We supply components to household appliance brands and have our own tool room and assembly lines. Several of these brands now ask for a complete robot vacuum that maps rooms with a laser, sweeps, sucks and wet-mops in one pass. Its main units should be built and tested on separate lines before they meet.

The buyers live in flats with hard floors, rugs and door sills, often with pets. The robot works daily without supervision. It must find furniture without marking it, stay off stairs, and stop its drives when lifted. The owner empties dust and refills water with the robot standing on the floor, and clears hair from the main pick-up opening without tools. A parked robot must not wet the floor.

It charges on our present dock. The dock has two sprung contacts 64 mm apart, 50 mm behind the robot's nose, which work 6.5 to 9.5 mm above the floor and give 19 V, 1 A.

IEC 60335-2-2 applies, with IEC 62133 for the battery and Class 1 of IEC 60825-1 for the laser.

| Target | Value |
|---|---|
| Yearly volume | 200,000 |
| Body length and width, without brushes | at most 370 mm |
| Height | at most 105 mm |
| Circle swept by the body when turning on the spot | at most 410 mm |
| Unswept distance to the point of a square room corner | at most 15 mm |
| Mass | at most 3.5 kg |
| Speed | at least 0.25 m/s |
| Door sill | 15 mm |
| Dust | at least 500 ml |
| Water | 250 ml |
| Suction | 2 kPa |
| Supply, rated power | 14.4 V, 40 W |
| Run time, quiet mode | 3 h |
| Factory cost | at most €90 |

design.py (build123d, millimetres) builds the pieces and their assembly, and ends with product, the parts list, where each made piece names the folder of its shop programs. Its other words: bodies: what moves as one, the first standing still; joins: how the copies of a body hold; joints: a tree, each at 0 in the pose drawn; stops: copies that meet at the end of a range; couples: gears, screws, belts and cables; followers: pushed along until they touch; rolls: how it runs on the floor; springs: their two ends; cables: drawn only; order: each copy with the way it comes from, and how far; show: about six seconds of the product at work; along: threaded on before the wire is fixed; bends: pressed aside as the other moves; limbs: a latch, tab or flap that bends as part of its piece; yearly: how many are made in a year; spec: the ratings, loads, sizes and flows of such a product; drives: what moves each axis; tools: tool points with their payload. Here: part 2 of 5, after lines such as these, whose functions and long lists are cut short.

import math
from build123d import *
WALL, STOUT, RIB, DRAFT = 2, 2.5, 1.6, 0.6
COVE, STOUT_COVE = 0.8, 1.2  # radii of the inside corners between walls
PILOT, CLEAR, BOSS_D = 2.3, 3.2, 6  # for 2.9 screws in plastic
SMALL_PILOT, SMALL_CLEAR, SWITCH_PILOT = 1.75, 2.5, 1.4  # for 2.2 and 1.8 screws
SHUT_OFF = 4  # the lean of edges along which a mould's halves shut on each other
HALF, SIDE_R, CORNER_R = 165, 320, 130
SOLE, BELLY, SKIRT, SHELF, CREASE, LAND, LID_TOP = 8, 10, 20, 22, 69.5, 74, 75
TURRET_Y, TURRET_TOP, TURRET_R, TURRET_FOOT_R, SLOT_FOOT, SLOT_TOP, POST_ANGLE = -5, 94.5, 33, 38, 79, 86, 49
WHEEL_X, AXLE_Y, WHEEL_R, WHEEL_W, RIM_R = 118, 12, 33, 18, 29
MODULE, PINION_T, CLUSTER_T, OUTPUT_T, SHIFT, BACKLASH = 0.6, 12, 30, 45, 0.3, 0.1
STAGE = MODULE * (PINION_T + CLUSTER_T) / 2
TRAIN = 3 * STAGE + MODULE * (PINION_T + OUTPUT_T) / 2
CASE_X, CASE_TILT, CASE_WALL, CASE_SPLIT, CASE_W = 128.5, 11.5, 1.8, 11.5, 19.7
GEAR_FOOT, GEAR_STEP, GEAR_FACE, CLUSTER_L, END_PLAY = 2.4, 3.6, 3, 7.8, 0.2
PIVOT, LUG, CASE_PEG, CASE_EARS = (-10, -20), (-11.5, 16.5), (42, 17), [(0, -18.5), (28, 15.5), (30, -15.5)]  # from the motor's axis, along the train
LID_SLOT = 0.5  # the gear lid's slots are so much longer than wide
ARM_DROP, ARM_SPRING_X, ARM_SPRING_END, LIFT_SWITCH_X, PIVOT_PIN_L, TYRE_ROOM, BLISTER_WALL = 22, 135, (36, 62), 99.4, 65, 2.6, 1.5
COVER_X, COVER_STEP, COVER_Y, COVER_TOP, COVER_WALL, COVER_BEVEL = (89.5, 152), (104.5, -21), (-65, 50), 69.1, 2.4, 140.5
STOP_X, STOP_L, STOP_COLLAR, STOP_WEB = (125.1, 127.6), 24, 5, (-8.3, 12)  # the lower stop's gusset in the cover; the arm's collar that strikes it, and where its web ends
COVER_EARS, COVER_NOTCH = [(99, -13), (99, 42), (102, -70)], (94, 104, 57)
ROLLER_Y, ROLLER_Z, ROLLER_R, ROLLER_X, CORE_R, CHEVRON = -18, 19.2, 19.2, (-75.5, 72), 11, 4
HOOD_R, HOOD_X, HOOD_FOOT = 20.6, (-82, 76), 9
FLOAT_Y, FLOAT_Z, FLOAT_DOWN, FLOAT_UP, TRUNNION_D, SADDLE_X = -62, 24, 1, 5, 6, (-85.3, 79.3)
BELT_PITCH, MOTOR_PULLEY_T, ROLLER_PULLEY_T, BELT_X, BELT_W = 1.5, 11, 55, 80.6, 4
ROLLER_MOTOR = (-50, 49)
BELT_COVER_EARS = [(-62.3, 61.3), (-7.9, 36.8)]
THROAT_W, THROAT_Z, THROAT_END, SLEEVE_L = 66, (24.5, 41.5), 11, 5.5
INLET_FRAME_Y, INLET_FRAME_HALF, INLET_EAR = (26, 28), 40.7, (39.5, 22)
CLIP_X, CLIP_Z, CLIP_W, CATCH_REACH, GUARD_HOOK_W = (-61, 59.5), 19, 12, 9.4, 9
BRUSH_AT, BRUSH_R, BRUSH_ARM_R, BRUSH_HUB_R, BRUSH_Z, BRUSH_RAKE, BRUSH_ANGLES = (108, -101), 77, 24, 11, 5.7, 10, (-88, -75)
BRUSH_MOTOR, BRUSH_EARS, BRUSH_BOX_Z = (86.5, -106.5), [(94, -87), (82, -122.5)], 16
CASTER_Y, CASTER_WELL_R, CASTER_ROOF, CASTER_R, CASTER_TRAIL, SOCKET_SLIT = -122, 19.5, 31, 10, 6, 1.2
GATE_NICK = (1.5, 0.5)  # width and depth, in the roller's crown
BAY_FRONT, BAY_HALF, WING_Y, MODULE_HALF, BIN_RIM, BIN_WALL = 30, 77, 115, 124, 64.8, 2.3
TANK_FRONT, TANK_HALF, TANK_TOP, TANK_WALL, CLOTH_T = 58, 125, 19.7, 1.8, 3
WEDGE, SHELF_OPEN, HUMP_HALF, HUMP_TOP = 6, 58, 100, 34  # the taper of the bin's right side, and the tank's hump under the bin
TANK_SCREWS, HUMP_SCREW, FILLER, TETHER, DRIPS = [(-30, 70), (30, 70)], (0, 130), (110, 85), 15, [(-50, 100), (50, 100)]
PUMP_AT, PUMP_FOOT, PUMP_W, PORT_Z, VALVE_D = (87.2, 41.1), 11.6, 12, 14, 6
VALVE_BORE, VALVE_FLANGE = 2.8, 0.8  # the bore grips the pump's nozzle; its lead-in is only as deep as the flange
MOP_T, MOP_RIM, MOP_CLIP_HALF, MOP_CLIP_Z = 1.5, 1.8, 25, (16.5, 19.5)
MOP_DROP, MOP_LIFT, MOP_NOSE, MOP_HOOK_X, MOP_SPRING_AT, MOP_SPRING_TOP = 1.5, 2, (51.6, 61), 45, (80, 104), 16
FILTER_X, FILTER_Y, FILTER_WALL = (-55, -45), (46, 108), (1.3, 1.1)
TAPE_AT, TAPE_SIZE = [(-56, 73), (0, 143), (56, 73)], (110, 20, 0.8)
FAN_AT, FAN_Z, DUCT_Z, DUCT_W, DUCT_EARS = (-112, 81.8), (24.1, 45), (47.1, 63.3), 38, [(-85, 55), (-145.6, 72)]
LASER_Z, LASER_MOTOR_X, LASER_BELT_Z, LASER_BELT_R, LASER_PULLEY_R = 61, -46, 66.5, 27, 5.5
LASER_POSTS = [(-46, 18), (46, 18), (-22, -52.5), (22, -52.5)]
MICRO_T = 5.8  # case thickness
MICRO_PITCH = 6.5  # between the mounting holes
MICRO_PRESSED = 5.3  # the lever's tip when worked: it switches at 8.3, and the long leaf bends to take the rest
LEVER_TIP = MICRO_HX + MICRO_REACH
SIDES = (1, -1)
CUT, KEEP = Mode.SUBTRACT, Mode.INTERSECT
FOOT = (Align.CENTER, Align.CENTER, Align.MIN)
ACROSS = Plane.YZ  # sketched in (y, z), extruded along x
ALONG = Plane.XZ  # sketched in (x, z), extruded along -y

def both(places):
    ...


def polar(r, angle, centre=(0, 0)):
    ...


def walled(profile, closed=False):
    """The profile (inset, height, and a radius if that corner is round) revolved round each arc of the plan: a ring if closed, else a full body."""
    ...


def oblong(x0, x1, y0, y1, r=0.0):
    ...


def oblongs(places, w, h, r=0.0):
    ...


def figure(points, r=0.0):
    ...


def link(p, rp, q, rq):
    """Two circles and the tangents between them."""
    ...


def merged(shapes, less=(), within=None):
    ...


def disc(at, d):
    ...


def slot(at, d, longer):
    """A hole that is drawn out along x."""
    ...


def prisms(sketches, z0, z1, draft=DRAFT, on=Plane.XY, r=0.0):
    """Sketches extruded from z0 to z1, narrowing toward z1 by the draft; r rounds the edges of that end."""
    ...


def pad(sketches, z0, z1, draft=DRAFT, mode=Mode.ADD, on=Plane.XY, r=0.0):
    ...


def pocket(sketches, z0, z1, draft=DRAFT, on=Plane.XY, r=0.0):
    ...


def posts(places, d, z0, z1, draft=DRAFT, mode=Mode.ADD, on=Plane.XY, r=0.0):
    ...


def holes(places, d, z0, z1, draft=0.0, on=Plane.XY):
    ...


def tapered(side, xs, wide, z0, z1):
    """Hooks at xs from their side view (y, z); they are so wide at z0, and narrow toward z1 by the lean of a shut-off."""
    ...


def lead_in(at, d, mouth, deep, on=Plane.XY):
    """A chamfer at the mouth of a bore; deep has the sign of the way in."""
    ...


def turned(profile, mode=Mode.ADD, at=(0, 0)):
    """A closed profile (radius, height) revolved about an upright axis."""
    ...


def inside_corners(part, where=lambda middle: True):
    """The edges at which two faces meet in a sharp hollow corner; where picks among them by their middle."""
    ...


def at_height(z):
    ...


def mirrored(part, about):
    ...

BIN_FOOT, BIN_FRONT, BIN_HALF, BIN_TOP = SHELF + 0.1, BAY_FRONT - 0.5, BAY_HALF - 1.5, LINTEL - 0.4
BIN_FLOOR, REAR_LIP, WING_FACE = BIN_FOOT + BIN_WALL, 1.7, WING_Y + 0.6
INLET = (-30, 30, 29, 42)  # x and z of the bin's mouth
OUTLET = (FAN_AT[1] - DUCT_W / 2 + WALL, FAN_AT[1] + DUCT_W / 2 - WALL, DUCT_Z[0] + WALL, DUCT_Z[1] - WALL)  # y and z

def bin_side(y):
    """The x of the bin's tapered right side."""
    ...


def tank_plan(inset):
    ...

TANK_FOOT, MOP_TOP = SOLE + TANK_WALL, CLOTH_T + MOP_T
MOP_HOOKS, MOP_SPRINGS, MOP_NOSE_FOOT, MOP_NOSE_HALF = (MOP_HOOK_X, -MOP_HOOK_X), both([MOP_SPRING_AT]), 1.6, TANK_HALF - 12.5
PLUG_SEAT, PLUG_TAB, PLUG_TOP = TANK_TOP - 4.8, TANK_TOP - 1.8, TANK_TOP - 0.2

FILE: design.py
def make_tank_floor():
    lip = merged([tank_plan(TANK_WALL + 0.15)], [tank_plan(TANK_WALL + 1.4), *oblongs([(PUMP_AT[0], TANK_FRONT)], 12, 12)])
    with BuildPart() as floor:
        pad(merged([tank_plan(0), *oblongs([(x, TANK_FRONT) for x in MOP_HOOKS], 16, 3.2)]), SOLE, TANK_FOOT, 0)  # with the ledges of the mop's hooks
        pad(lip, TANK_FOOT, TANK_FOOT + 1, 0)  # locates the weld
        posts(MOP_SPRINGS, 9.6, SOLE + 1, MOP_SPRING_TOP + 1.5)  # wells of the mop's springs
        holes(MOP_SPRINGS, 6.6, SOLE, MOP_SPRING_TOP, 2)
        holes(DRIPS, VALVE_D, SOLE, TANK_FOOT)
    return floor.part


def make_slit_valve():
    """A grommet whose membrane is slit crosswise after moulding: it opens at 20 mbar, ten times the water's head. The slits are not drawn."""
    r, t, bore, flange = VALVE_D / 2, TANK_WALL, VALVE_BORE / 2, VALVE_FLANGE
    with BuildPart() as valve:
        turned([(bore + flange, -flange), (r + 1.1, -flange), (r + 1.1, 0), (r + 0.1, 0), (r + 0.1, t), (r + 0.55, t + 0.15), (r - 0.5, t + 1.4), (0, t + 1.4), (0, t + 0.9), (bore, t + 0.9), (bore, 0)])
    return valve.part


def make_air_pump():
    """Bought; it stands on its head, and its nozzle points to the rear."""
    nozzle, reach = PORT_Z - PUMP_FOOT, TANK_FRONT + TANK_WALL - PUMP_AT[1]
    with BuildPart() as pump:
        pad(oblongs([(0, 0)], PUMP_W, PUMP_W, 1.5), 0, 14, 0)
        pad(merged([disc((0, 0), PUMP_W)], within=oblongs([(0, 0)], PUMP_W + 1, 10)[0]), 14, 29, 0)  # motor
        pad(oblongs(both([(4.5, 0)]), 0.4, 1.6), 29, 31, 0)  # terminals
        posts([(0, nozzle)], 3, 0, -reach, 0, on=ALONG)
        holes([(0, nozzle)], 1.4, -reach, -PUMP_W / 2, on=ALONG)
    return pump.part


def mop_windows():
    """The mould forms the mop's two hooks and its clip through these."""
    hooks = prisms([oblong(x - 9.3, x + 9.3, TANK_FRONT - 2.6, TANK_FRONT + 0.5) for x in MOP_HOOKS], 0, TANK_FOOT + MOP_DROP, SHUT_OFF)
    return hooks + prisms(oblong(7.4 - MOP_CLIP_HALF, MOP_CLIP_HALF - 7.4, HALF - 4.5, HALF + 2), 0, MOP_CLIP_Z[0], SHUT_OFF)


def mop_slits():
    """They let the clip bend."""
    return prisms(oblongs(both([(MOP_CLIP_HALF + 1, HALF)]), 2, 8), TANK_FOOT, MOP_TOP, SHUT_OFF)


def make_mop_plate():
    """It clips on under the tank, with play up and down; two springs press it to the floor."""
    (tip, heel), (wide, deep, thick), half = MOP_NOSE, TAPE_SIZE, MOP_NOSE_HALF - 1.5
    nose = [(tip, TANK_FOOT), (tip, SOLE + 0.6), (heel - 1.5, MOP_NOSE_FOOT), (heel, MOP_NOSE_FOOT), (heel, MOP_TOP), (heel - 1.5, MOP_TOP), (TANK_FRONT - 0.3, SOLE - MOP_LIFT), (tip + 1.6, TANK_FOOT)]
    hook = [(TANK_FRONT + y, z) for y, z in ((-3.7, SOLE - 1), (-1.7, SOLE - 2), (-1.7, TANK_FOOT + MOP_DROP), (-0.4, TANK_FOOT + MOP_DROP), (-0.4, 12.2), (-1.4, 13), (-3.6, 13))]
    clip = merged([tank_plan(-MOP_RIM)], [tank_plan(-0.35)], oblong(-MOP_CLIP_HALF, MOP_CLIP_HALF, 150, 180))
    with BuildPart() as plate:
        pad(tank_plan(-MOP_RIM), TANK_FOOT, CLOTH_T)
        pocket(tank_plan(-0.35), TANK_FOOT, MOP_TOP, r=COVE)
        pocket(oblong(-half, half, 40, heel - 1), TANK_FOOT, 0, 0)
        add(prisms(figure(nose), -TANK_HALF, TANK_HALF, 0, on=ACROSS)[0] & prisms(oblong(-MOP_NOSE_HALF, MOP_NOSE_HALF, 40, 70), TANK_FOOT, 0)[0])  # a ski that lifts it over sills, and shields the cloth's edge
        pad(oblongs(TAPE_AT, wide + 3.4, deep + 3.4, 1), MOP_TOP, SOLE - MOP_LIFT, 0)  # the tapes lie sunk; their roofs are the upper stop
        pocket(oblongs(TAPE_AT, wide + 0.4, deep + 0.4), CLOTH_T, CLOTH_T + 2 * thick, 0)
        pad(clip, TANK_FOOT, MOP_CLIP_Z[1], 0.5)
        add(walled([(2.4, MOP_CLIP_Z[1] - 2), (1.3, MOP_CLIP_Z[1] + 0.1)]), mode=CUT)  # its lead-in
        for x in MOP_HOOKS:
            add(prisms(figure(hook), x - 7, x + 7, 0, on=ACROSS)[0] & prisms(oblongs([(x, TANK_FRONT)], 12, 12), SOLE - 2, 14)[0])
        add(mop_windows() + mop_slits(), mode=CUT)
        for at in MOP_SPRINGS:  # each spring's end coil is tight on its peg
            turned([(0, MOP_TOP), (2.645, MOP_TOP), (2.645, MOP_TOP + 1.5), (2.2, MOP_TOP + 2.5), (2, MOP_TOP + 4.5), (0, MOP_TOP + 4.5)], at=at)
        holes(MOP_SPRINGS, 2.2, CLOTH_T, MOP_TOP + 3, 2)
        holes(DRIPS, 10, CLOTH_T, MOP_TOP)
    return plate.part


def make_mop_cloth():
    with BuildPart() as cloth:
        pad(merged([tank_plan(-1)], within=oblong(-140, 140, MOP_NOSE[1] + 0.3, 180)), 0, CLOTH_T, 0)
    return cloth.part


def make_fill_plug():
    """With a lift tab and a tether."""
    neck = PLUG_SEAT - TANK_WALL
    with BuildPart() as plug:
        turned([(0, PLUG_TOP), (7.5, PLUG_TOP), (7.5, PLUG_SEAT), (5.7, PLUG_SEAT), (5.7, neck), (6.1, neck - 0.2), (5.2, neck - 1.8), (3.6, neck - 1.8), (3.5, PLUG_TAB - 0.5), (0, PLUG_TAB - 0.5)])
        pad([oblong(-4.5, 4.5, 5, 18, 2), disc((0, -TETHER), 6.4)], PLUG_TAB, PLUG_TOP, 0)
        pad(oblong(-1.5, 1.5, -TETHER, -5), PLUG_TAB, PLUG_TAB + 1, 0)
        holes([(0, -TETHER)], 2.8, PLUG_TAB, PLUG_TOP)
    return plug.part


def make_tape():
    with BuildPart() as tape:
        Box(*TAPE_SIZE, align=FOOT)
    return tape.part


FILTER_BOX = (FILTER_X[0] + 0.15, FILTER_X[1] - 0.15, FILTER_Y[0] + 1.2, FILTER_Y[1] - 1.2, BIN_FLOOR + 1.4, BIN_RIM)


def make_filter_frame():
    x0, x1, y0, y1, z0, z1 = FILTER_BOX
    with BuildPart() as frame:
        pad(merged([oblong(y0, y1, z0, z1)], [oblong(y0 + 3, y1 - 3, z0 + 2, z1 - 2)]), x0, x1, 0, on=ACROSS)
    return frame.part


def make_filter_seal():
    """Foam 2 thick round the cassette's sides and foot."""
    x0, x1, y0, y1, z0, z1 = FILTER_BOX
    with BuildPart() as seal:
        pad(merged([oblong(y0 - 2, y1 + 2, z0 - 2, z1 + 2, 2)], [oblong(y0, y1, z0, z1), oblong(y0 - 3, y1 + 3, z1, z1 + 3)]), x0, x1, 0, on=ACROSS)
    return seal.part


def make_filter_paper():
    x0, x1, y0, y1, z0, z1 = FILTER_BOX
    pleats = 28
    zigzag = [((x0 + 0.5, x1 - 2)[k % 2], y0 + 3 + k * (y1 - y0 - 6) / pleats) for k in range(pleats + 1)]
    with BuildPart() as paper:
        pad(figure(zigzag + [(x + 1.5, y) for x, y in zigzag[::-1]]), z0 + 2, z1 - 2, 0)
    return paper.part


# ---------------------------------------------------------------- side brushes, and their drives and the caster

BRUSH_ARM = Plane((BRUSH_HUB_R, 0, BRUSH_Z), x_dir=(0, 1, 0), z_dir=(math.cos(math.radians(BRUSH_RAKE)), 0, -math.sin(math.radians(BRUSH_RAKE))))
TUFT_D, TUFT_ROOT = 2.6, 1  # along its arm, from the hub's rim


def make_brush_hub():
    """Its arms rake down, so that the tufts' free tips would lie 6 below the floor."""
    r, reach = BRUSH_HUB_R, BRUSH_ARM_R - BRUSH_HUB_R
    with BuildPart() as hub:
        turned([(3.2, BRUSH_Z - 2.7), (r - 1, BRUSH_Z - 2.7), (r, BRUSH_Z), (r - 1, BRUSH_Z + 2.3), (6, BRUSH_Z + 4.5), (5.6, 13), (1.4, 13), (1.4, 6.6), (3, 6.6)])
        pocket(oblong(-2.5, 2.5, -2.5, 2.5), 13, 8.4, 0)  # square of the shaft
        for k in range(3):
            arm = Plane(Rot(Z=120 * k) * BRUSH_ARM.location)
            pad(disc((0, 0), 4.6), -4, reach, on=arm)
            holes([(0, 0)], TUFT_D, reach, TUFT_ROOT, on=arm)
    return hub.part


def make_tuft():
    """A straight bundle of bristles, drawn as the floor bends it up."""
    with BuildPart() as tuft:
        for along in (TUFT_ROOT, BRUSH_ARM_R - BRUSH_HUB_R + 1):
            with BuildSketch(BRUSH_ARM.offset(along)):
                Circle(TUFT_D / 2)
        for x, z, wide, high in ((36, 1.7, 1.5, 1.25), (48, 1.2, 1.9, 1.2), (64, 1.1, 2.7, 1.1), (BRUSH_R, 1, 4, 1)):
            with BuildSketch(ACROSS.offset(x)), Locations((0, z)):
                Ellipse(wide, high)
        loft(ruled=True)
    return tuft.part


def make_brush_gearbox():
    """A bought gearmotor; it stands as the left one, about its output shaft."""
    at = lambda p: (p[0] - BRUSH_AT[0], p[1] - BRUSH_AT[1])
    ears = [at(p) for p in BRUSH_EARS]
    with BuildPart() as box:
        pad(link((0, 0), 10, at(BRUSH_MOTOR), 13), BRUSH_BOX_Z, BRUSH_BOX_Z + 12, 0)
        pad([link(ear, 4, at(BRUSH_MOTOR), 6) for ear in ears], SHELF, SHELF + 2, 0)
        holes(ears, CLEAR, SHELF, SHELF + 2)
        holes([(0, 0)], 7.1, BRUSH_BOX_Z, BRUSH_BOX_Z + 9)
    return box.part


def make_right_brush_gearbox():
    return mirrored(make_brush_gearbox(), Plane.YZ)


def make_brush_motor():
    with BuildPart() as motor:
        turned([(0, 0), (12.2, 0), (12.2, 18), (11.4, 18.8), (3, 18.8), (3, 20), (0, 20)])
        pad(oblongs([(0, -8), (0, 8)], 2, 0.4), 18.8, 22, 0)
    return motor.part


def make_brush_shaft():
    with BuildPart() as shaft:
        posts([(0, 0)], 7, 13, BRUSH_BOX_Z + 8.9, 0)
        pad(oblong(-2.5, 2.5, -2.5, 2.5), 13, 8.4, 0)
        holes([(0, 0)], 2.5, 8.4, 14)
    return shaft.part


FORK_TOP, RUNNER = CASTER_ROOF - 0.8, [(-18, 16), (-0.6, 2.5)]  # the runner leads a sill from the chassis' ramp to under the roller


def make_caster_fork():
    top, r = FORK_TOP, CASTER_WELL_R - 1.2
    sledge = figure([(-15, top), (-14.7, RUNNER[1][1]), (CASTER_TRAIL + 1, RUNNER[1][1]), (CASTER_TRAIL + 4.5, CASTER_R - 2), (14, top)])
    cheek = prisms(sledge, -12, 12, 0, on=ACROSS)[0]
    with BuildPart() as fork:
        turned([(2.1, CASTER_ROOF - 0.05), (3.8, CASTER_ROOF - 0.05), (4.2, top), (r - 1, top), (r, top - 1), (r, top - 2), (4.4, top - 2), (4.2, 22.4), (2.1, 22.4)])  # only its small collar rubs
        pad(merged([disc((0, 0), 2 * r - 0.8)], [disc((0, 0), 2 * r - 5)], oblong(-8.5, 8.5, -20, 0)), top - 1.5, BELLY + 1)  # skid in front of the roller
        add([cheek & wall for wall in prisms([oblong(s * 7, s * 10.2, -20, 20) for s in SIDES], top - 1.5, 0)])
        pocket(figure([*RUNNER, (RUNNER[1][0], 0), (RUNNER[0][0], 0)]), -12, 12, 0, on=ACROSS)
        holes([(CASTER_TRAIL, CASTER_R)], 2.97, -11, 11, on=ACROSS)
    return fork.part


def make_caster_roller():
    with BuildPart() as roller:
        with BuildSketch(Plane.XZ):
            with BuildLine():
                rim = ThreePointArc((CASTER_R - 1.5, -7), (CASTER_R, 0), (CASTER_R - 1.5, 7))
                half = [(CASTER_R - 3, 7), (CASTER_R - 3.2, 1), (3.7, 1), (3.5, 7), (1.6, 7)]
                Polyline(rim @ 1, *half, *[(r, -z) for r, z in half[::-1]], rim @ 0)
            make_face()
        revolve(axis=Axis.Z)
        pocket(oblong(CASTER_R - GATE_NICK[1], CASTER_R + 1, -GATE_NICK[0] / 2, GATE_NICK[0] / 2), -7, 7, 0)  # the gate's scar lies sunk in this nick
    return roller.part


STEM_FOOT, STEM_GROOVE, STEM_TOP = 21, (38.4, 40.1), 42.6


def make_caster_stem():
    with BuildPart() as stem:
        turned([(0, STEM_FOOT), (3.5, STEM_FOOT), (3.5, STEM_FOOT + 1.3), (2, STEM_FOOT + 1.3), (2, STEM_GROOVE[0]), (1.6, STEM_GROOVE[0]), (1.6, STEM_GROOVE[1]),
                (2, STEM_GROOVE[1]), (2, STEM_TOP - 1.6), (1.3, STEM_TOP), (0, STEM_TOP)])
    return stem.part


# ---------------------------------------------------------------- wheel modules
# Gear case, lid and gears lie along the train: x from the motor to the axle, z outward from the motor's face.

STATIONS = [(k * STAGE, 0) for k in (1, 2, 3)]
AXLE = (TRAIN, 0)
MOTOR_AT = polar(TRAIN, 180 - CASE_TILT, (AXLE_Y, WHEEL_R))
WHEEL_MOTOR_SCREWS, WHEEL_MOTOR_L, MOTOR_THREADS = [(0, -8.5), (0, 8.5)], 30.8, 4
PIN_D, PIN_L, PIN_FEET, PIN_GRIP, GEAR_RECESS = 2.5, 18, (0, 1.6, 2.4), 3.5, 0.9  # the gears' pins are pressed into the case, and pass through the lid
LID_SEATS = [GEAR_FOOT + k * GEAR_STEP + CLUSTER_L + END_PLAY for k in range(3)]
OUTPUT_FOOT, OUTPUT_FACE, AXLE_L, AXLE_HEAD = GEAR_FOOT + 3 * GEAR_STEP, 4.5, 33, 2


def on_arm(point, drop=0):
    """Where a point of the gear case lies in (y, z), with the arm dropped by so many degrees."""
    turn = lambda p, about, a: polar(math.dist(p, about), math.degrees(math.atan2(p[1] - about[1], p[0] - about[0])) - a, about)
    placed = lambda p: turn((MOTOR_AT[0] + p[0], MOTOR_AT[1] + p[1]), MOTOR_AT, CASE_TILT)
    return turn(placed(point), placed(PIVOT), drop)


PIVOT_AT, LUG_AT, LUG_DROPPED = on_arm(PIVOT), on_arm(LUG), on_arm(LUG, ARM_DROP)
LIFT_SWITCH = (LIFT_SWITCH_X, LUG_DROPPED[0] + 1.95 + MICRO_PRESSED, LUG_DROPPED[1] + 1.6)  # between its mounting holes


def teeth(count, shift, phase=0.0):
    """An involute spur gear with 20 degree flanks."""
    pitch, alpha = MODULE * count / 2, math.radians(20)
    base, tip, root = pitch * math.cos(alpha), pitch + MODULE * (1 + shift), pitch - MODULE * (1.25 - shift)
    involute = lambda a: math.tan(a) - a
    thick = MODULE * (math.pi / 2 + 2 * shift * math.tan(alpha)) - BACKLASH / 2
    half = lambda r: math.degrees(thick / (2 * pitch) + involute(alpha) - involute(math.acos(min(1, base / r))))
    middle, step, edges = (max(root, base) + tip) / 2, 360 / count, []
    for k in range(count):
        a = (k + phase) * step
        flanks = [[polar(r, a + s * half(r)) for r in (root, middle, tip)] for s in (-1, 1)]
        edges += [Edge.make_three_point_arc(*flanks[0]), Edge.make_line(flanks[0][2], flanks[1][2]),
                  Edge.make_three_point_arc(*flanks[1][::-1]), Edge.make_line(flanks[1][0], polar(root, a + step - half(root)))]
    return Face(Wire(edges))


def make_pinion():
    with BuildPart() as gear:
        pad(teeth(PINION_T, SHIFT), 0, GEAR_FACE + 0.6, 0)
        holes([(0, 0)], 1.97, 0, GEAR_FACE + 0.6)
        lead_in((0, 0), 1.97, 0, 0.35)
    return gear.part


def make_cluster_gear():
    with BuildPart() as gear:
        pad(teeth(CLUSTER_T, -SHIFT, 0.5), 0, GEAR_FACE, 0)
        pad(teeth(PINION_T, SHIFT), GEAR_FACE, CLUSTER_L, 0)
        holes([(0, 0)], PIN_D + 0.12, 0, CLUSTER_L)
        holes([(0, 0)], 6.2, 0, GEAR_RECESS)  # the pin's seat reaches in here
        lead_in((0, 0), PIN_D + 0.12, GEAR_RECESS, 0.35)
    return gear.part


def hexagon(across):
    with BuildSketch() as sketch:
        RegularPolygon(across / 2, 6, major_radius=False)
    return sketch.sketch


def make_output_gear():
    with BuildPart() as gear:
        pad(teeth(OUTPUT_T, -SHIFT), 0, OUTPUT_FACE, 0)  # glass-filled: 47 N at the stall bend its teeth with 55 MPa
        pocket(merged([disc((0, 0), 21)], [disc((0, 0), 12.5)]), OUTPUT_FACE, 2, 0)
        pocket(hexagon(7.05), OUTPUT_FACE, OUTPUT_FACE - AXLE_HEAD, 0)
        holes([(0, 0)], 4.92, 0, OUTPUT_FACE)
        lead_in((0, 0), 4.92, OUTPUT_FACE - AXLE_HEAD, -0.35)
    return gear.part


def make_axle():
    """The head lies at z = 0; the knurled end, 4.6 across, points to -z."""
    with BuildPart() as axle:
        turned([(0, 0), (2.48, 0), (2.48, 10 - AXLE_L + AXLE_HEAD), (2.3, 9.6 - AXLE_L + AXLE_HEAD), (2.3, 0.5 - AXLE_L + AXLE_HEAD), (2, AXLE_HEAD - AXLE_L), (0, AXLE_HEAD - AXLE_L)])
        pad(hexagon(7), 0, AXLE_HEAD, 0)
    return axle.part


def case_outline(wall):
    return merged([link((0, 0), 12.4 + wall, STATIONS[1], 10.6 + wall), link(STATIONS[1], 10.6 + wall, AXLE, 15 + wall)])


def case_ears():
    return [link(ear, 2.9, (ear[0], math.copysign(12, ear[1])), 3.4) for ear in CASE_EARS] + [link(CASE_PEG, 2.5, (CASE_PEG[0], 13), 3)]


def make_gear_case():
    tube_foot = COVER_X[0] + COVER_WALL + 0.5 - CASE_X
    with BuildPart() as case:
        pad([link(PIVOT, 4.4, (-3, -8), 5), link(LUG, 3.4, (-4, 6), 8)], 2.8, 0, 0)
        pad(merged([case_outline(CASE_WALL), *case_ears(), link(PIVOT, 4.2, (-6.3, -12.6), 1.2)]), 0, CASE_SPLIT, 0.8)
        pocket(case_outline(0), CASE_SPLIT, CASE_WALL)
        posts([PIVOT], 7.6, 0, tube_foot)  # pivot tube
        posts([AXLE], 12.2, 1, OUTPUT_FOOT - 0.6)  # seat of the two bushes
        posts([AXLE], 12.2, 0, -2.5)
        for k, at in enumerate(STATIONS):
            seat = GEAR_FOOT + k * GEAR_STEP + GEAR_RECESS - END_PLAY
            posts([at], 5.4, 1, seat, 1)
            grip = min(seat, PIN_FEET[k] + PIN_GRIP)
            holes([at], PIN_D - 0.04, grip, PIN_FEET[k])
            if grip < seat:
                holes([at], PIN_D - 0.04, seat, grip, 0.5)
            lead_in(at, PIN_D, seat, -0.3)
        fillet(inside_corners(case.part, lambda p: at_height(CASE_WALL)(p) and math.dist((p.X, p.Y), STATIONS[0]) > 3), COVE)
        posts([LUG], 3.9, 0, LIFT_SWITCH_X + LEVER_TIP - 2 - CASE_X)  # finger for the lift switch
        pad(link(LUG, STOP_COLLAR / 2, STOP_WEB, 1.4), 0, STOP_X[0] - 0.6 - CASE_X)  # its collar meets the lower stop; a web braces it on the case
        posts([LUG], 4.1, CASE_WALL, CASE_SPLIT)  # post of the spring; the lid shuts its eye in
        posts([LUG, CASE_PEG], 2.2, CASE_SPLIT, CASE_SPLIT + 2, 0)  # pegs that locate the lid
        holes([PIVOT], 4.2, tube_foot, tube_foot + 3)
        holes([PIVOT], 4.2, CASE_SPLIT, tube_foot + 3, 0.5)
        lead_in(PIVOT, 4.2, tube_foot, 0.5)
        holes([AXLE], 7.4, OUTPUT_FOOT, -2.5, DRAFT)
        holes([AXLE], 8.9, -2.5, 2.5, 0.5)
        holes([AXLE], 8.9, OUTPUT_FOOT, OUTPUT_FOOT - 5.1, 0.5)
        lead_in(AXLE, 9, -2.5, 0.4)
        lead_in(AXLE, 9, OUTPUT_FOOT - 0.6, -0.4)
        holes([(0, 0)], 6.6, 0, CASE_WALL)
        holes(WHEEL_MOTOR_SCREWS, CLEAR, 0, CASE_WALL)
        holes(CASE_EARS, SMALL_PILOT - 0.06, CASE_SPLIT, CASE_SPLIT - 5.2, DRAFT)
        holes(CASE_EARS, SMALL_PILOT, 0, CASE_SPLIT - 6.4, DRAFT)
    return case.part


def make_right_gear_case():
    return mirrored(make_gear_case(), Plane.XZ)


def make_gear_lid():
    roof, proud = CASE_W - 1.7, CASE_W + 0.7
    with BuildPart() as lid:
        pad(case_outline(CASE_WALL - 0.1), CASE_SPLIT, CASE_W)
        pad([*case_ears(), link(LUG, 3.2, (-7.4, 10.6), 4)], CASE_SPLIT, CASE_SPLIT + 2, 0)
        pad(link(PIVOT, 3, (-6.3, -12.6), 1.8), CASE_SPLIT, CASE_W - 0.5)
        posts([PIVOT], 8, CASE_SPLIT, proud + 0.4)
        pocket(case_outline(0), CASE_SPLIT, roof)
        posts(STATIONS, 6, roof + 0.5, proud)
        for at, seat in zip(STATIONS, LID_SEATS):
            posts([at], 5.4, roof + 0.5, seat)
        fillet(inside_corners(lid.part, lambda p: at_height(roof)(p) and math.dist((p.X, p.Y), STATIONS[2]) > 3), COVE)
        for at, seat in zip(STATIONS, LID_SEATS):
            bore = PIN_D + 0.04  # close across the train, where the teeth push; slotted along it
            pocket(slot(at, bore + 2 * (proud - seat) * math.tan(math.radians(0.5)), LID_SLOT), proud, seat, 0.5)
            pocket(slot(at, bore + 0.5, LID_SLOT), seat, seat + 0.3, 45)
        holes([PIVOT], 4.2, CASE_SPLIT, proud + 0.4, 0.5)
        holes(CASE_EARS, SMALL_CLEAR + 0.2, CASE_SPLIT, CASE_SPLIT + 2)
        pocket([disc(LUG, 2.3), slot(CASE_PEG, 2.3, LID_SLOT)], CASE_SPLIT, CASE_SPLIT + 2, 0)  # one peg locates it, the other clocks it
    return lid.part


def make_right_gear_lid():
    return mirrored(make_gear_lid(), Plane.XZ)


def cover_plan(inset, r=3.2):
    (x0, x1), (xs, ys), (y0, y1) = COVER_X, COVER_STEP, COVER_Y
    return figure([(x0 + inset, y0 + inset), (x1 - inset, y0 + inset), (x1 - inset, y1 - inset), (xs + inset, y1 - inset), (xs + inset, ys - inset), (x0 + inset, ys - inset)], r - inset)


def cover_notches():
    """The leads leave the wheel cover by the first; through the second a hook draws the spring onto its post."""
    return [prisms(oblong(*COVER_NOTCH[:2], COVER_Y[0] - 2, COVER_Y[0] + 5), COVER_TOP, COVER_NOTCH[2], 3)[0],
            prisms(oblong(ARM_SPRING_X - 3.8, ARM_SPRING_X + 3.8, ARM_SPRING_END[0] + 1.3, COVER_Y[1] + 2), COVER_TOP, ARM_SPRING_END[1] - 2.5, 3)[0]]

def make_wheel_cover():
    def hood(inset, top):
        with BuildPart() as block:
            pad(cover_plan(inset), SHELF, top, 0.5)
            edge = COVER_BEVEL + inset / 3
            pocket(figure([(edge, top), (edge + 13, top), (edge + 13, top - 7.6)]), -60, 70, 0, on=ALONG)  # bevel under the shell's rim
        return block.part
    def over_tyre(more, foot):
        return prisms(merged([disc((AXLE_Y, WHEEL_R), 2 * (WHEEL_R + TYRE_ROOM + more))], within=oblong(-50, 50, foot, 80)), WHEEL_X - 10.5 - more, WHEEL_X + 10.5 + more, 0, on=ACROSS)
    roof, (spring_y, spring_z) = COVER_TOP - COVER_WALL, ARM_SPRING_END
    sx, sy, sz = *LIFT_SWITCH[:2], LIFT_SWITCH[2] + MICRO_T / 2
    screw_at, peg_at = [(sx + s * MICRO_PITCH / 2, sy) for s in SIDES]
    seat = merged([disc(PIVOT_AT, 9), figure([(PIVOT_AT[0] + s * w, z) for s, w, z in ((-1, 4.45, PIVOT_AT[1]), (-1, 4.6, SHELF), (1, 4.6, SHELF), (1, 4.45, PIVOT_AT[1]))])], within=oblong(-80, 0, SHELF, 40))
    stop_y, stop_z = LUG_DROPPED[0] + STOP_COLLAR / 2 - 0.1, LUG_DROPPED[1] - 2
    with BuildPart() as stop:
        pad(oblong(*STOP_X, stop_y, stop_y + STOP_L), roof + 0.5, stop_z)
        pocket(figure([(stop_y + 5, stop_z), (stop_y + STOP_L, stop_z), (stop_y + STOP_L, roof - 1.5)]), *STOP_X, 0, on=ACROSS)
    with BuildPart() as cover:
        add([hood(0, COVER_TOP), *over_tyre(BLISTER_WALL, roof)])
        pad([link(ear, 4, (max(ear[0], 106), max(ear[1], -64)), 4) for ear in COVER_EARS], SHELF, SHELF + 2, 0)
        add(prisms(seat, COVER_X[1] - 1, COVER_X[0] + PIVOT_PIN_L, 0, on=ACROSS)[0] & prisms(oblong(0, COVER_X[0] + PIVOT_PIN_L, -80, 0), SHELF, 40)[0])  # the pin's outer seat, 5 long
        add([hood(COVER_WALL, roof), *over_tyre(0, roof - 1)], mode=CUT)
        holes(COVER_EARS, CLEAR, SHELF, SHELF + 2)
        holes([PIVOT_AT], 3.97, COVER_X[0] - 1, COVER_X[0] + PIVOT_PIN_L, on=ACROSS)
        lead_in(PIVOT_AT, 3.97, COVER_X[0], 0.45, ACROSS)
        pad(oblong(139.3, 141.8, AXLE_Y, AXLE_Y + 9), roof + 0.5, WHEEL_R + 15 + CASE_WALL - 0.1)  # upper stop
        add(stop.part)  # lower stop
        fillet(inside_corners(cover.part, lambda p: at_height(roof)(p) and math.dist((p.X, p.Y), (sum(STOP_X) / 2, stop_y + STOP_L / 2)) < STOP_L / 2 + 0.5), STOUT_COVE)
        posts([(ARM_SPRING_X, spring_y)], 4.1, roof + 0.5, spring_z - 5)  # post of the spring
        pad(oblong(ARM_SPRING_X - 1.5, ARM_SPRING_X + 1.5, spring_y, spring_y + 4), spring_z - 2.5, spring_z - 5, 0)  # its barb keeps the eye on
        posts([screw_at, peg_at], 3.8, roof + 0.5, sz)  # seat of the lift switch
        posts([peg_at], 1.9, sz, sz - 3, 0)
        holes([screw_at], SWITCH_PILOT, sz, sz + 5, DRAFT)
        add(cover_notches(), mode=CUT)
    return cover.part


def make_right_wheel_cover():
    return mirrored(make_wheel_cover(), Plane.YZ)


def make_pivot_pin():
    """Its head lies against the cover's inner wall, and is trapped there by the chassis."""
    with BuildPart() as pin:
        turned([(0, -1), (3.2, -1), (3.2, 0), (2, 0), (2, PIVOT_PIN_L - 0.6), (1.5, PIVOT_PIN_L), (0, PIVOT_PIN_L)])
    return pin.part


RIM_CROWN = [(RIM_R - 0.15, WHEEL_W / 2), (RIM_R, 0), (RIM_R - 0.15, -WHEEL_W / 2)]


def make_wheel_hub():
    half = WHEEL_W / 2
    with BuildPart() as hub:
        turned([(2.275, -4.3), (2.275, 3.8), (2.7, 4.2), (4.8, 4.2), (5, 2), (7.2, 2), (7.3, half), (8.9, half), (9, 2), (RIM_R - 2, 2), (RIM_R - 1.8, half), *RIM_CROWN,
                (RIM_R - 1.8, -half), (RIM_R - 2, 0), (5, 0), (4.8, -4.3)])  # the inner ring is the hair labyrinth
        for k in range(6):
            pad(oblong(4, RIM_R - 1, -0.7, 0.7).rotate(Axis.Z, 60 * k), 0.5, -4)
        fillet(inside_corners(hub.part, lambda p: p.Z > -3.9), COVE)
    return hub.part


TREAD_BLOCKS = 22


def make_tyre():
    half, step = WHEEL_W / 2, 360 / TREAD_BLOCKS
    def tread(phase):
        edges = []
        for k in range(TREAD_BLOCKS):
            a = (k + phase) * step
            top = [polar(WHEEL_R, a + f * step) for f in (-0.32, 0, 0.32)]
            edges += [Edge.make_line(polar(WHEEL_R - 1.8, a - 0.37 * step), top[0]), Edge.make_three_point_arc(*top), Edge.make_line(top[2], polar(WHEEL_R - 1.8, a + 0.37 * step)),
                      Edge.make_line(polar(WHEEL_R - 1.8, a + 0.37 * step), polar(WHEEL_R - 1.8, a + 0.63 * step))]
        return Face(Wire(edges))
    with BuildPart() as tyre:
        pad(tread(0), 0, half, 0)
        pad(tread(0.5), 0, -half, 0)
        turned([(0, half), *RIM_CROWN, (0, -half)], CUT)
    return tyre.part


def can_motor(d, length, boss, shaft, screws, thread):
    """A brushed motor: its face lies on z = 0, the can below."""
    with BuildPart() as motor:
        turned([(0, -length - 1.2), (boss / 2, -length - 1.2), (boss / 2, -length), (d / 2 - 0.5, -length), (d / 2 - 0.5, 2.5 - length), (d / 2, 2.5 - length), (d / 2, -0.8), (d / 2 - 0.8, 0),
                (boss / 2, 0), (boss / 2, 1.4), (0, 1.4)])
        pad(oblongs([(-d / 3, 0), (d / 3, 0)], 0.4, 2.4), -length, -length - 2.5, 0)  # terminals
        holes([(0, 0)], shaft + 0.04, 1.4, 2 - length)
        holes(screws, thread, 0, -MOTOR_THREADS)
    return motor.part


def motor_shaft(d, inside, outside):
    with BuildPart() as shaft:
        turned([(0, -inside), (d / 2, -inside), (d / 2, outside - 0.2), (d / 2 - 0.2, outside), (0, outside)])
    return shaft.part


def make_wheel_motor():
    with BuildPart() as motor:
        add(can_motor(24.4, WHEEL_MOTOR_L, 6.4, 2, WHEEL_MOTOR_SCREWS, 3))
        holes([(0, 0)], 2.04, 0, -40)
    return motor.part


def make_wheel_motor_shaft():
    with BuildPart() as shaft:
        add(motor_shaft(2, WHEEL_MOTOR_L + 3, GEAR_FOOT + GEAR_FACE + 1))
        posts([(0, 0)], 11, -WHEEL_MOTOR_L - 2.8, -WHEEL_MOTOR_L - 5, 0)  # the encoder's magnet
    return shaft.part


def make_encoder_board():
    with BuildPart() as board:
        pad(merged([disc((0, 0), 23.6)], [disc((0, 0), 6.6), *oblongs([(-24.4 / 3, 0), (24.4 / 3, 0)], 0.4, 2.4)]), -WHEEL_MOTOR_L, -WHEEL_MOTOR_L - 1.2, 0)
        pad(oblongs([(0, -8), (0, 8)], 4, 3), -WHEEL_MOTOR_L - 1.2, -WHEEL_MOTOR_L - 4.6, 0)  # Hall sensors
    return board.part


# ---------------------------------------------------------------- main roller

ROLLER_AT, FLOAT_AT = (ROLLER_Y, ROLLER_Z), (FLOAT_Y, FLOAT_Z)
ROLLER_MID, ROLLER_HALF = sum(ROLLER_X) / 2, (ROLLER_X[1] - ROLLER_X[0]) / 2
ROLLER_MOTOR_SCREWS = [(ROLLER_MOTOR[0] + s * 5.66, ROLLER_MOTOR[1] + s * 5.66) for s in SIDES]
PULLEY_R = [n * BELT_PITCH / (2 * math.pi) for n in (MOTOR_PULLEY_T, ROLLER_PULLEY_T)]
BELT_COVER_X, DOG, CAP_HALF, GUARD_Z, TAIL = HOOD_X[1] + 12.4, 5.4, 8, 7.2, (-75, 18.5)
HOOD_Y = [ROLLER_Y + s * (HOOD_R + WALL) for s in (-1, 1)]
CATCH_FOOT = BELLY + STOUT + (HOOD_Y[1] + CATCH_REACH - FLOAT_Y) * math.sin(math.radians(FLOAT_DOWN))  # the catches land on the chassis' floor: the lower stop
CATCH_TOP, LATCH_LOOP_TOP = CATCH_FOOT + 2.5, 26


def arch(r, foot=HOOD_FOOT):
    flare = (ROLLER_Z - foot) * math.tan(math.radians(1))
    return merged([merged([disc(ROLLER_AT, 2 * r)], within=oblong(-60, 30, ROLLER_Z, 60)),
                   figure([(ROLLER_Y - r - flare, foot), (ROLLER_Y + r + flare, foot), (ROLLER_Y + r, ROLLER_Z), (ROLLER_Y - r, ROLLER_Z)])])


def belt_case_outline(less):
    return link(ROLLER_MOTOR, 13.4 - less, ROLLER_AT, PULLEY_R[1] + 3.2 - less)


def hood_room():
    x0, x1 = HOOD_X[0] + WALL, HOOD_X[1] - WALL
    room = prisms(arch(HOOD_R, 0), x0 - 1, x1 + 1, 0, on=ACROSS)[0] & prisms(oblong(x0, x1, -60, 30), 0, 45, 0.5)[0]
    return room.fillet(COVE, [edge for edge in room.edges() if edge.center().Z > 1 and edge.length < 100])


def throat(less):
    return oblong(less - THROAT_W / 2, THROAT_W / 2 - less, THROAT_Z[0] + less, THROAT_Z[1] - less, 4 - less)


def throat_bore():
    return prisms(throat(1.9), -THROAT_END - 1, -ROLLER_Y - 6, on=ALONG)[0]


def end_zone(s):
    """Where the drive plate (s = 1) or the idle arm lies: its inner face has draft."""
    inner = (HOOD_X[1] - WALL - 0.7) if s > 0 else (HOOD_X[0] + WALL + 0.3)
    return prisms(oblong(inner, s * 150, -150, 100), 0, 100, 0.5)[0]


def motor_seat():
    return prisms(disc(ROLLER_MOTOR, 28), HOOD_X[1] - WALL, 60, 0, on=ACROSS)[0]


def catches():
    """Two bridges behind the hood, which the guard's latches pass through."""
    half, y = CLIP_W / 2 + 0.5, HOOD_Y[1]
    return [merged([oblong(x - half - 2, x + half + 2, y - 1, y + CATCH_REACH)], [oblong(x - half, x + half, y - 2, y + CATCH_REACH - 2)]) for x in CLIP_X]


def make_roller_housing():
    x0, x1 = HOOD_X
    arm = merged([link(FLOAT_AT, 5, (-35, FLOAT_Z), 9), link((TAIL[0], TAIL[1] + 3), 3, FLOAT_AT, 5)])  # its tail limits the float
    plate = merged([link(ROLLER_MOTOR, 14.6, ROLLER_AT, PULLEY_R[1] + 3.2), link(FLOAT_AT, 5, (-40, 30), 14), link(BELT_COVER_EARS[0], 3.5, ROLLER_MOTOR, 9), link(BELT_COVER_EARS[1], 3.5, ROLLER_AT, 12)])
    with BuildPart() as housing:
        pad(arch(HOOD_R + WALL), x0, x1, 0, on=ACROSS)
        add(prisms(arm, x0, x0 + 4, 0, on=ACROSS)[0] & end_zone(-1))
        add(prisms(plate, x1, x1 - 4, 0, on=ACROSS)[0] & end_zone(1))
        pad(throat(-0.06), -ROLLER_Y, -THROAT_END, on=ALONG)
        fillet(inside_corners(housing.part, lambda p: abs(p.X) < THROAT_W), COVE)
        pad(oblongs(both([(THROAT_W / 2, sum(THROAT_Z) / 2)]), 3, 4), -ROLLER_Y - 6, SLEEVE_L - THROAT_END, on=ALONG)  # the bellows seats on these ribs
        pad(oblongs([(x, HOOD_Y[0]) for x in CLIP_X], CLIP_W, 2.4), HOOD_FOOT, CLIP_Z)  # ledges for the guard's hooks
        pad(catches(), CATCH_FOOT, CATCH_TOP, 0)
        add(hood_room(), mode=CUT)
        add([throat_bore(), motor_seat()], mode=CUT)
        for s in SIDES:  # rails of the bearing cap
            pad(oblong(x0 + 1, x0 + 4.6, ROLLER_Y + s * (CAP_HALF + 0.1), ROLLER_Y + s * (CAP_HALF + 2)), ROLLER_Z + HOOD_R - 1.5, HOOD_FOOT, 0.5)
        pad(oblong(x0 + 1, x0 + 4.4, ROLLER_Y - 1, ROLLER_Y + 1), ROLLER_Z + HOOD_R + 1, ROLLER_Z + CAP_HALF)
        posts([FLOAT_AT], TRUNNION_D, x0, x0 - 6.3, 0, on=ACROSS)
        posts([FLOAT_AT], TRUNNION_D, x1, x1 + 6.3, 0, on=ACROSS)
        holes([FLOAT_AT], 2.6, x0 - 6.3, x0 + 0.6, on=ACROSS)
        holes([FLOAT_AT], 2.6, x1 + 6.3, x1 - 0.4, on=ACROSS)
        posts([ROLLER_AT], 19.6, x1, x1 + 3.8, on=ACROSS)  # seat of the pulley's bearing
        posts(BELT_COVER_EARS, 5, x1, BELT_COVER_X - 5, on=ACROSS)
        fillet(inside_corners(housing.part, lambda p: abs(p.X - x1) < 0.01 and math.dist((p.Y, p.Z), ROLLER_AT) < 11), COVE)
        holes([ROLLER_AT], 15.94, x1 + 3.8, x1 - 1.2, on=ACROSS)
        lead_in(ROLLER_AT, 15.94, x1 + 3.8, -0.45, ACROSS)
        holes([ROLLER_AT], 13, x1, x1 - WALL - 0.5, on=ACROSS)
        holes([ROLLER_MOTOR], 10.1, x1, x1 - WALL - 1, on=ACROSS)
        holes(ROLLER_MOTOR_SCREWS, 2.8, x1, x1 - WALL, on=ACROSS)
        holes(BELT_COVER_EARS, SMALL_PILOT, BELT_COVER_X - 5, x1 - 0.6, on=ACROSS)
    return housing.part


def make_belt_cover():
    with BuildPart() as cover:
        pad(belt_case_outline(0), HOOD_X[1], BELT_COVER_X, on=ACROSS)
        pad([link(ear, 3, hub, 6) for ear, hub in zip(BELT_COVER_EARS, (ROLLER_MOTOR, ROLLER_AT))], BELT_COVER_X - 5, BELT_COVER_X - 3, 0, on=ACROSS)
        pocket(belt_case_outline(1.5), HOOD_X[1], BELT_COVER_X - 1.5, on=ACROSS, r=COVE)
        holes([ROLLER_AT], 4.2, BELT_COVER_X - 1.5, BELT_COVER_X, on=ACROSS)  # steadies the pulley's nose
        holes(BELT_COVER_EARS, SMALL_CLEAR, BELT_COVER_X - 5, BELT_COVER_X - 3, on=ACROSS)
    return cover.part


def pulley_teeth(count):
    r, step = count * BELT_PITCH / (2 * math.pi) - 0.2, 360 / count
    return figure([polar(r - deep, (k + f) * step) for k in range(count) for f, deep in ((-0.2, 0), (0.2, 0), (0.38, 0.55), (0.62, 0.55))])


def make_roller_pulley():
    """Its z is the robot's x."""
    seat, web = HOOD_X[1] + 3.8, BELT_X - 0.3
    with BuildPart() as pulley:
        pad(pulley_teeth(ROLLER_PULLEY_T), web, BELT_X + BELT_W + 0.4, 0)
        posts([(0, 0)], 2 * PULLEY_R[1] + 1.8, BELT_X + BELT_W + 0.4, BELT_X + BELT_W + 1.6, 0)  # flange
        pocket(merged([disc((0, 0), 21)], [disc((0, 0), 10)]), web, web + 3.8, 1)
        posts([(0, 0)], 10, web + 1, seat, 0)
        posts([(0, 0)], 8.04, seat, ROLLER_X[1] + 0.8, 0)
        posts([(0, 0)], 7, ROLLER_X[1] + 0.8, ROLLER_X[1] + 0.3, 45)
        pad(oblongs([(0, 0)], DOG, DOG, 0.5), ROLLER_X[1] + 0.3, ROLLER_X[1] - 5, 4)  # square dog, tapered so that the roller tilts off it
        posts([(0, 0)], 4, BELT_X + BELT_W + 1, BELT_COVER_X - 0.1, 0)
        holes([(0, 0)], 2.2, ROLLER_X[1] - 5, web + 3.4, DRAFT)
    return pulley.part


def make_motor_pulley():
    with BuildPart() as pulley:
        pad(pulley_teeth(MOTOR_PULLEY_T), -0.3, BELT_W + 0.3, 0)
        posts([(0, 0)], 7.5, -0.3, -1.3, 0)
        holes([(0, 0)], 2.28, -1.3, BELT_W + 0.3)
    return pulley.part


def make_roller_belt():
    loop = lambda more: link(ROLLER_MOTOR, PULLEY_R[0] + more, ROLLER_AT, PULLEY_R[1] + more)
    with BuildPart() as belt:
        pad(merged([loop(0.5)], [loop(-0.2)]), BELT_X, BELT_X + BELT_W, 0, on=ACROSS)
    return belt.part


def make_roller_motor():
    return can_motor(27.7, 37.8, 10, 2.3, [(-5.66, -5.66), (5.66, 5.66)], 2.5)


def make_roller_motor_shaft():
    return motor_shaft(2.3, 30, 11.5)


def chevron(thick, half=ROLLER_HALF - 4):
    line = [(-half, -CHEVRON), (0, CHEVRON), (half, -CHEVRON)]
    return figure([(x, y - thick / 2) for x, y in line] + [(x, y + thick / 2) for x, y in line[::-1]])


GROOVE_FLOOR = 8.2


def make_roller_core():
    """It lies along x, about its middle."""
    h = ROLLER_HALF
    with BuildPart() as core:
        pad(disc((0, 0), 2 * CORE_R - 2), -h, h, 0, on=ACROSS)
        pad(disc((0, 0), 2 * CORE_R), 2 - h, h - 2, 0, on=ACROSS)
        revolve(Face(Wire.make_polygon([(h - 4, 9), (h - 3.6, CORE_R + 4), (h - 2.2, CORE_R + 4), (h - 1.8, 9)])), Axis.X)  # hair guard
        pocket(merged([disc((0, 0), 15.4)], [disc((0, 0), 11.8)]), h, h - 6.5, 1, on=ACROSS)
        holes([(0, 0)], 11.8, -h, h - 8.5, 0.55, on=ACROSS)
        holes([(0, 0)], 15.92, -h, 5 - h, on=ACROSS)  # seat of the bearing
        lead_in((0, 0), 15.92, -h, 0.45, ACROSS)
        pocket(oblongs([(0, 0)], DOG + 0.3, DOG + 0.3, 0.4), h, h - 8.5, 0, on=ACROSS)  # socket of the dog
        for k in range(4):
            pocket(chevron(2), GROOVE_FLOOR, 15, 0, on=Plane.XY.rotated((90 * k, 0, 0)))
    return core.part


def make_roller_blade():
    """Moulded into the core's groove; the TPE fuses with the PP."""
    with BuildPart() as blade:
        pad(chevron(2), GROOVE_FLOOR, CORE_R, 0)
        pad(chevron(1.4), CORE_R, ROLLER_R + 1, 1)
        pad(disc((0, 0), 2 * ROLLER_R), -80, 80, 0, KEEP, ACROSS)
    return blade.part


def make_bristle_strip():
    bundles = 23
    pitch = 2 * (ROLLER_HALF - 7) / (bundles - 1)
    xs = [(k - bundles // 2) * pitch for k in range(bundles)]
    with BuildPart() as strip:
        pad(chevron(2.04), GROOVE_FLOOR, CORE_R, 0)
        pad(oblongs([(x, CHEVRON - 2 * CHEVRON * abs(x) / (ROLLER_HALF - 4)) for x in xs], 4.6, 1.4), CORE_R, ROLLER_R + 1, 0)
        pad(disc((0, 0), 2 * ROLLER_R), -80, 80, 0, KEEP, ACROSS)
    return strip.part


def make_bearing_cap():
    """Its z is the robot's x."""
    foot = HOOD_X[0] + WALL + 0.2
    with BuildPart() as cap:
        pad(oblong(-CAP_HALF, CAP_HALF, HOOD_FOOT - ROLLER_Z, CAP_HALF, 1), foot, foot + 2.8, 0)
        turned([(0, foot + 2.8), (8, foot + 2.8), (8, foot + 4), (4, foot + 4), (4, ROLLER_X[0]), (2.52, ROLLER_X[0]), (2.52, ROLLER_X[0] + 5), (2.2, ROLLER_X[0] + 5.6), (0, ROLLER_X[0] + 5.6)])
        holes([(0, 0)], 2, foot, ROLLER_X[0] + 4, DRAFT)
    return cap.part


LIP_BOX = (-70, 66, HOOD_Y[1] - 5.5, HOOD_Y[1] - 3.9)
LIP_KEYS = [(LIP_BOX[0] + 4 + 16 * k, LIP_BOX[3] + 0.9) for k in range(9)]  # the lip is keyed through these holes of the guard


def hook_slots():
    """The mould forms the barbs of the guard's hooks through these."""
    return [oblong(x - GUARD_HOOK_W / 2, x + GUARD_HOOK_W / 2, HOOD_Y[0] - 1.4, HOOD_Y[0] + 0.4) for x in CLIP_X]


def make_guard():
    """Two square hooks hold its front, and two latches its rear; a finger presses their free legs forward to let it go."""
    x0, x1, (front, rear) = HOOD_X[0], HOOD_X[1] - WALL - 0.2, HOOD_Y
    hook = [(1.4, HOOD_FOOT), (2.6, HOOD_FOOT), (2.4, CLIP_Z + 2.9), (1.6, CLIP_Z + 2.9), (0.35, CLIP_Z + 0.7), (0.35, CLIP_Z + 0.05), (1.3, CLIP_Z + 0.05)]
    bar, top, barb = CATCH_REACH - 2, LATCH_LOOP_TOP, CATCH_TOP + 0.05
    latch = [(0.4, GUARD_Z), (0.4, HOOD_FOOT), (0.6, top - 1), (1.6, top), (bar - 1.3, top), (bar - 0.3, top - 1), (bar - 0.2, barb + 3), (bar + 0.75, barb + 0.5), (bar + 0.75, barb), (bar - 0.2, barb),
             (bar - 0.3, GUARD_Z), (bar - 1.6, GUARD_Z), (bar - 1.8, top - 2.2), (bar - 2.5, top - 1.5), (2.7, top - 1.5), (2, top - 2.2), (1.8, GUARD_Z)]
    with BuildPart() as guard:
        pad(merged([oblong(x0, x1, front - 3, rear + 3, 2)], oblongs([(x, rear + 4) for x in CLIP_X], CLIP_W + 3, 4.6)), GUARD_Z, HOOD_FOOT, 0)
        pocket(oblong(ROLLER_X[0] + 1, ROLLER_X[1] - 1.5, ROLLER_Y - 17.5, ROLLER_Y + 16.9, 2), GUARD_Z, HOOD_FOOT, 0)
        pocket(figure([(front - 3, GUARD_Z), (front - 3, SOLE + 0.3), (front - 1, GUARD_Z)]), x0, x1, 0, on=ACROSS)  # a sill slides under this edge
        pad([oblong(x, x + 1.6, ROLLER_Y + s * (HOOD_R - 0.1), ROLLER_Y + s * (HOOD_R - 1.7)) for x in (x0 + WALL + 0.2, x1 - 1.6) for s in SIDES], HOOD_FOOT, HOOD_FOOT + 2.5, 0)  # locating pegs
        pocket(hook_slots(), GUARD_Z, HOOD_FOOT, 0)
        holes(LIP_KEYS, 1.6, HOOD_FOOT, GUARD_Z, 8)
        add(tapered(figure([(front - out, z) for out, z in hook]), CLIP_X, GUARD_HOOK_W, HOOD_FOOT, CLIP_Z + 3))
        for end in (top + 1, GUARD_Z):
            add(tapered(figure([(rear + out, z) for out, z in latch]), CLIP_X, CLIP_W, HOOD_FOOT, end))
    return guard.part


def make_floor_lip():
    x0, x1, y0, y1 = LIP_BOX
    with BuildPart() as lip:
        pad(figure([(y0, GUARD_Z), (y1 + 2.4, GUARD_Z), (y1 + 2.4, GUARD_Z - 1), (y1, GUARD_Z - 1.4), (y1 - 0.6, 0.4), (y0 + 0.2, 0.4)]), x0, x1, 0, on=ACROSS)
        posts(LIP_KEYS, 1.6, HOOD_FOOT, GUARD_Z, 8)
    return lip.part


def round_throat(more, lift):
    return oblong(-THROAT_W / 2 - more, THROAT_W / 2 + more, THROAT_Z[0] + lift - more, THROAT_Z[1] + lift + more, 4 + more)


BELLOWS_LIFT = (sum(INLET[2:]) - sum(THROAT_Z)) / 2  # its rear end is centred on the bin's mouth


def bellows_skin(walls):
    """What lies within the bellows' outside (0) or inside (1)."""
    (near, far), end, up = INLET_FRAME_Y, THROAT_END, BELLOWS_LIFT
    folds = [(end + y, more, 0.8, up * (y - 1) / 12) for y, more in ((1, 0.3), (3.6, 2.5), (4.4, 2.5), (7, 0.3), (9.6, 2.5), (10.4, 2.5), (13, 0.7))]
    sections = [(end - SLEEVE_L, 1.4, 2, 0), (end, 1.4, 2, 0), *folds, (near - 1.2, 1.6, 1.6, up), (far + 0.1, 1.6, 1.6, up), (far + 0.8, 1, 1, up), (BIN_FRONT + 0.9, 2.2, 0.9, up)]  # y, how far outside the throat, wall, lift
    return Solid.make_loft([round_throat(more - walls * wall, lift).wire().moved(Pos(Z=-y)) for y, more, wall, lift in sections], ruled=True)


def make_bellows():
    """Its sleeve is stretched over the throat, and its groove sits in the inlet frame; the two folds between them take the housing's float.

    It is drawn free: its lip pushes the bin back onto the latch. Its z is the robot's -y.
    """
    near, far = INLET_FRAME_Y
    with BuildPart() as bellows:
        add(bellows_skin(0))
        for y0, y1 in ((near - 1, near), (far + 0.15, far + 0.75)):
            pad(round_throat(3, BELLOWS_LIFT), -y0, -y1, 0)
        add(bellows_skin(1), mode=CUT)
    return bellows.part


def inlet_window():
    return prisms(round_throat(1.6, BELLOWS_LIFT), -INLET_FRAME_Y[0] + 1, -INLET_FRAME_Y[1] - 1, 0, on=ALONG)[0]


def make_inlet_frame():
    """Holds the bellows' lip on the bin."""
    (near, far), ears = INLET_FRAME_Y, both([INLET_EAR])
    with BuildPart() as frame:
        pad(oblong(-INLET_FRAME_HALF, INLET_FRAME_HALF, near, far + 0.2), SHELF, THROAT_Z[1] + BELLOWS_LIFT + 6, 0.5)
        pad([merged([disc(ear, 6.2), oblong(ear[0] - math.copysign(3.1, ear[0]), math.copysign(INLET_FRAME_HALF, ear[0]), ear[1], near + 1)]) for ear in ears], SHELF, SHELF + 2, 0)
        holes(ears, CLEAR, SHELF, SHELF + 2)
        add(inlet_window(), mode=CUT)
    return frame.part


CAP_SCREW_Y, CAP_PEG_Y = FLOAT_Y - 8.5, FLOAT_Y + 5.2


def make_pivot_cap():
    with BuildPart() as cap:
        pad(merged([oblong(CAP_SCREW_Y - 3.2, CAP_PEG_Y + 1.3, FLOAT_Z, FLOAT_Z + 2), merged([disc(FLOAT_AT, 10)], within=oblong(-80, 0, FLOAT_Z, 40))]), -3, 3, 0, on=ACROSS)
        holes([FLOAT_AT], TRUNNION_D + 0.25, -3, 3, on=ACROSS)
        holes([(0, CAP_SCREW_Y)], CLEAR, FLOAT_Z, FLOAT_Z + 2)
        posts([(0, CAP_PEG_Y)], 1.8, FLOAT_Z, FLOAT_Z - 2.5, 0)
    return cap.part


# ---------------------------------------------------------------- fan and duct

SCROLL_R, IMPELLER_R, NOZZLE, FAN_EYE = 30, 25, (-34, -31, -14.5), 26  # the nozzle's end in x, and its sides in y


def make_fan_scroll():
    """A bought blower, about its axis."""
    z0, z1 = FAN_Z
    shape = lambda less: merged([disc((0, -1), 2 * (SCROLL_R - less)), oblong(NOZZLE[0] - less, 0, NOZZLE[1] + less, NOZZLE[2] - less)])
    with BuildPart() as scroll:
        pad(shape(0), z0, z1, 0)
        pocket(shape(1.5), z0 + 4, z1 - 1.5, 0)
        holes([(0, 0)], FAN_EYE, z1, z1 - 1.5)
        posts([(0, 0)], 15, z0 + 4, z0 + 10, 0)  # the stator, over its driver
        holes([(0, 0)], 3.05, z0 + 10, z0 + 1)
    return scroll.part


def make_impeller():
    """At 22000 rpm its rim runs at 58 m/s; 0.55 x 1.2 kg/m3 x this squared is 2.2 kPa."""
    (z0, z1), r = FAN_Z, IMPELLER_R
    vanes = [figure([polar(10, a - 6), polar(17, a + 13.5), polar(r - 0.2, a + 39.5), polar(r - 0.2, a + 42), polar(17, a + 18), polar(10, a)]) for a in range(0, 360, 40)]  # swept back: from above it turns clockwise, toward the nozzle
    with BuildPart() as impeller:
        turned([(0, z0 + 1.2), (1.5, z0 + 1.2), (1.5, z0 + 10.2), (7.8, z0 + 10.2), (7.8, z0 + 4.6), (r, z0 + 4.6), (r, z0 + 5.8), (9.6, z0 + 7), (8.6, z0 + 11.4), (0, z0 + 13)])
        pad(vanes, z0 + 5, z1 - 3, 0)
        turned([(FAN_EYE / 2, z1 - 3.2), (r, z1 - 3.2), (r, z1 - 2), (FAN_EYE / 2, z1 - 2)])  # shroud
    return impeller.part


def make_fan_mount():
    with BuildPart() as ring:
        turned([(14, 0), (19.5, 0), (19.5, 3), (14, 3)])
    return ring.part


DUCT_FACE = Plane((bin_side(FAN_AT[1]) - 1.9, FAN_AT[1], 0), x_dir=(*polar(1, 90 + WEDGE), 0), z_dir=(*polar(1, WEDGE), 0))  # parallel to the bin's side
DUCT_LAND = 3.5  # the gasket's width


def duct_tunnel():
    (x, y), (z0, z1), half = FAN_AT, DUCT_Z, DUCT_W / 2 - WALL
    with BuildPart() as tunnel:
        pad(oblong(*OUTLET, 1), -SHELF_OPEN, x - DUCT_W / 2, 0.5, on=ACROSS)
        pad(merged([disc(FAN_AT, 2 * half + 0.4), oblong(x, -SHELF_OPEN, y - half - 0.2, y + half + 0.2)]), z0, z1, 0, KEEP)
    return tunnel.part


def duct_mouth(more):
    return oblong(OUTLET[0] - FAN_AT[1] - more, OUTLET[1] - FAN_AT[1] + more, OUTLET[2] - more, OUTLET[3] + more, 2)


def make_duct():
    (x, y), (z0, z1) = FAN_AT, DUCT_Z
    with BuildPart() as duct:
        pad(merged([disc(FAN_AT, DUCT_W + 1), oblong(x, -SHELF_OPEN, y - DUCT_W / 2 - 0.5, y + DUCT_W / 2 + 0.5)]), z0, z1, 1)
        pad([link(ear, 3.8, FAN_AT, 8) for ear in DUCT_EARS], z0, z0 + 2, 0)
        pad(duct_mouth(DUCT_LAND), 0, -WALL, 0, on=DUCT_FACE)  # flange of the gasket
        pocket(oblong(-40, 40, 0, 80), 0, 30, 0, on=DUCT_FACE)
        add(duct_tunnel(), mode=CUT)
        holes([FAN_AT], FAN_EYE + 2, z0, z0 + 3)
        holes(DUCT_EARS, CLEAR, z0, z0 + 2)
    return duct.part


def make_duct_gasket():
    """The bin's tapered side meets it flat, 9 before the latch catches, and squeezes it from 3 to 2."""
    with BuildPart() as gasket:
        pad(merged([duct_mouth(DUCT_LAND)], [duct_mouth(0)]), 0, 3, 0)
    return gasket.part


def make_exhaust_foam():
    with BuildPart() as foam:
        pad(oblongs([(0, 0)], 42, 35, 2), 0, 4, 0)  # lies behind the exhaust slots
    return foam.part


# ---------------------------------------------------------------- laser, about the turret's axis

LASER_EARS = [(x, y - TURRET_Y) for x, y in LASER_POSTS]
LASER_MOTOR_SCREWS = [(LASER_MOTOR_X, s * 8.5) for s in SIDES]
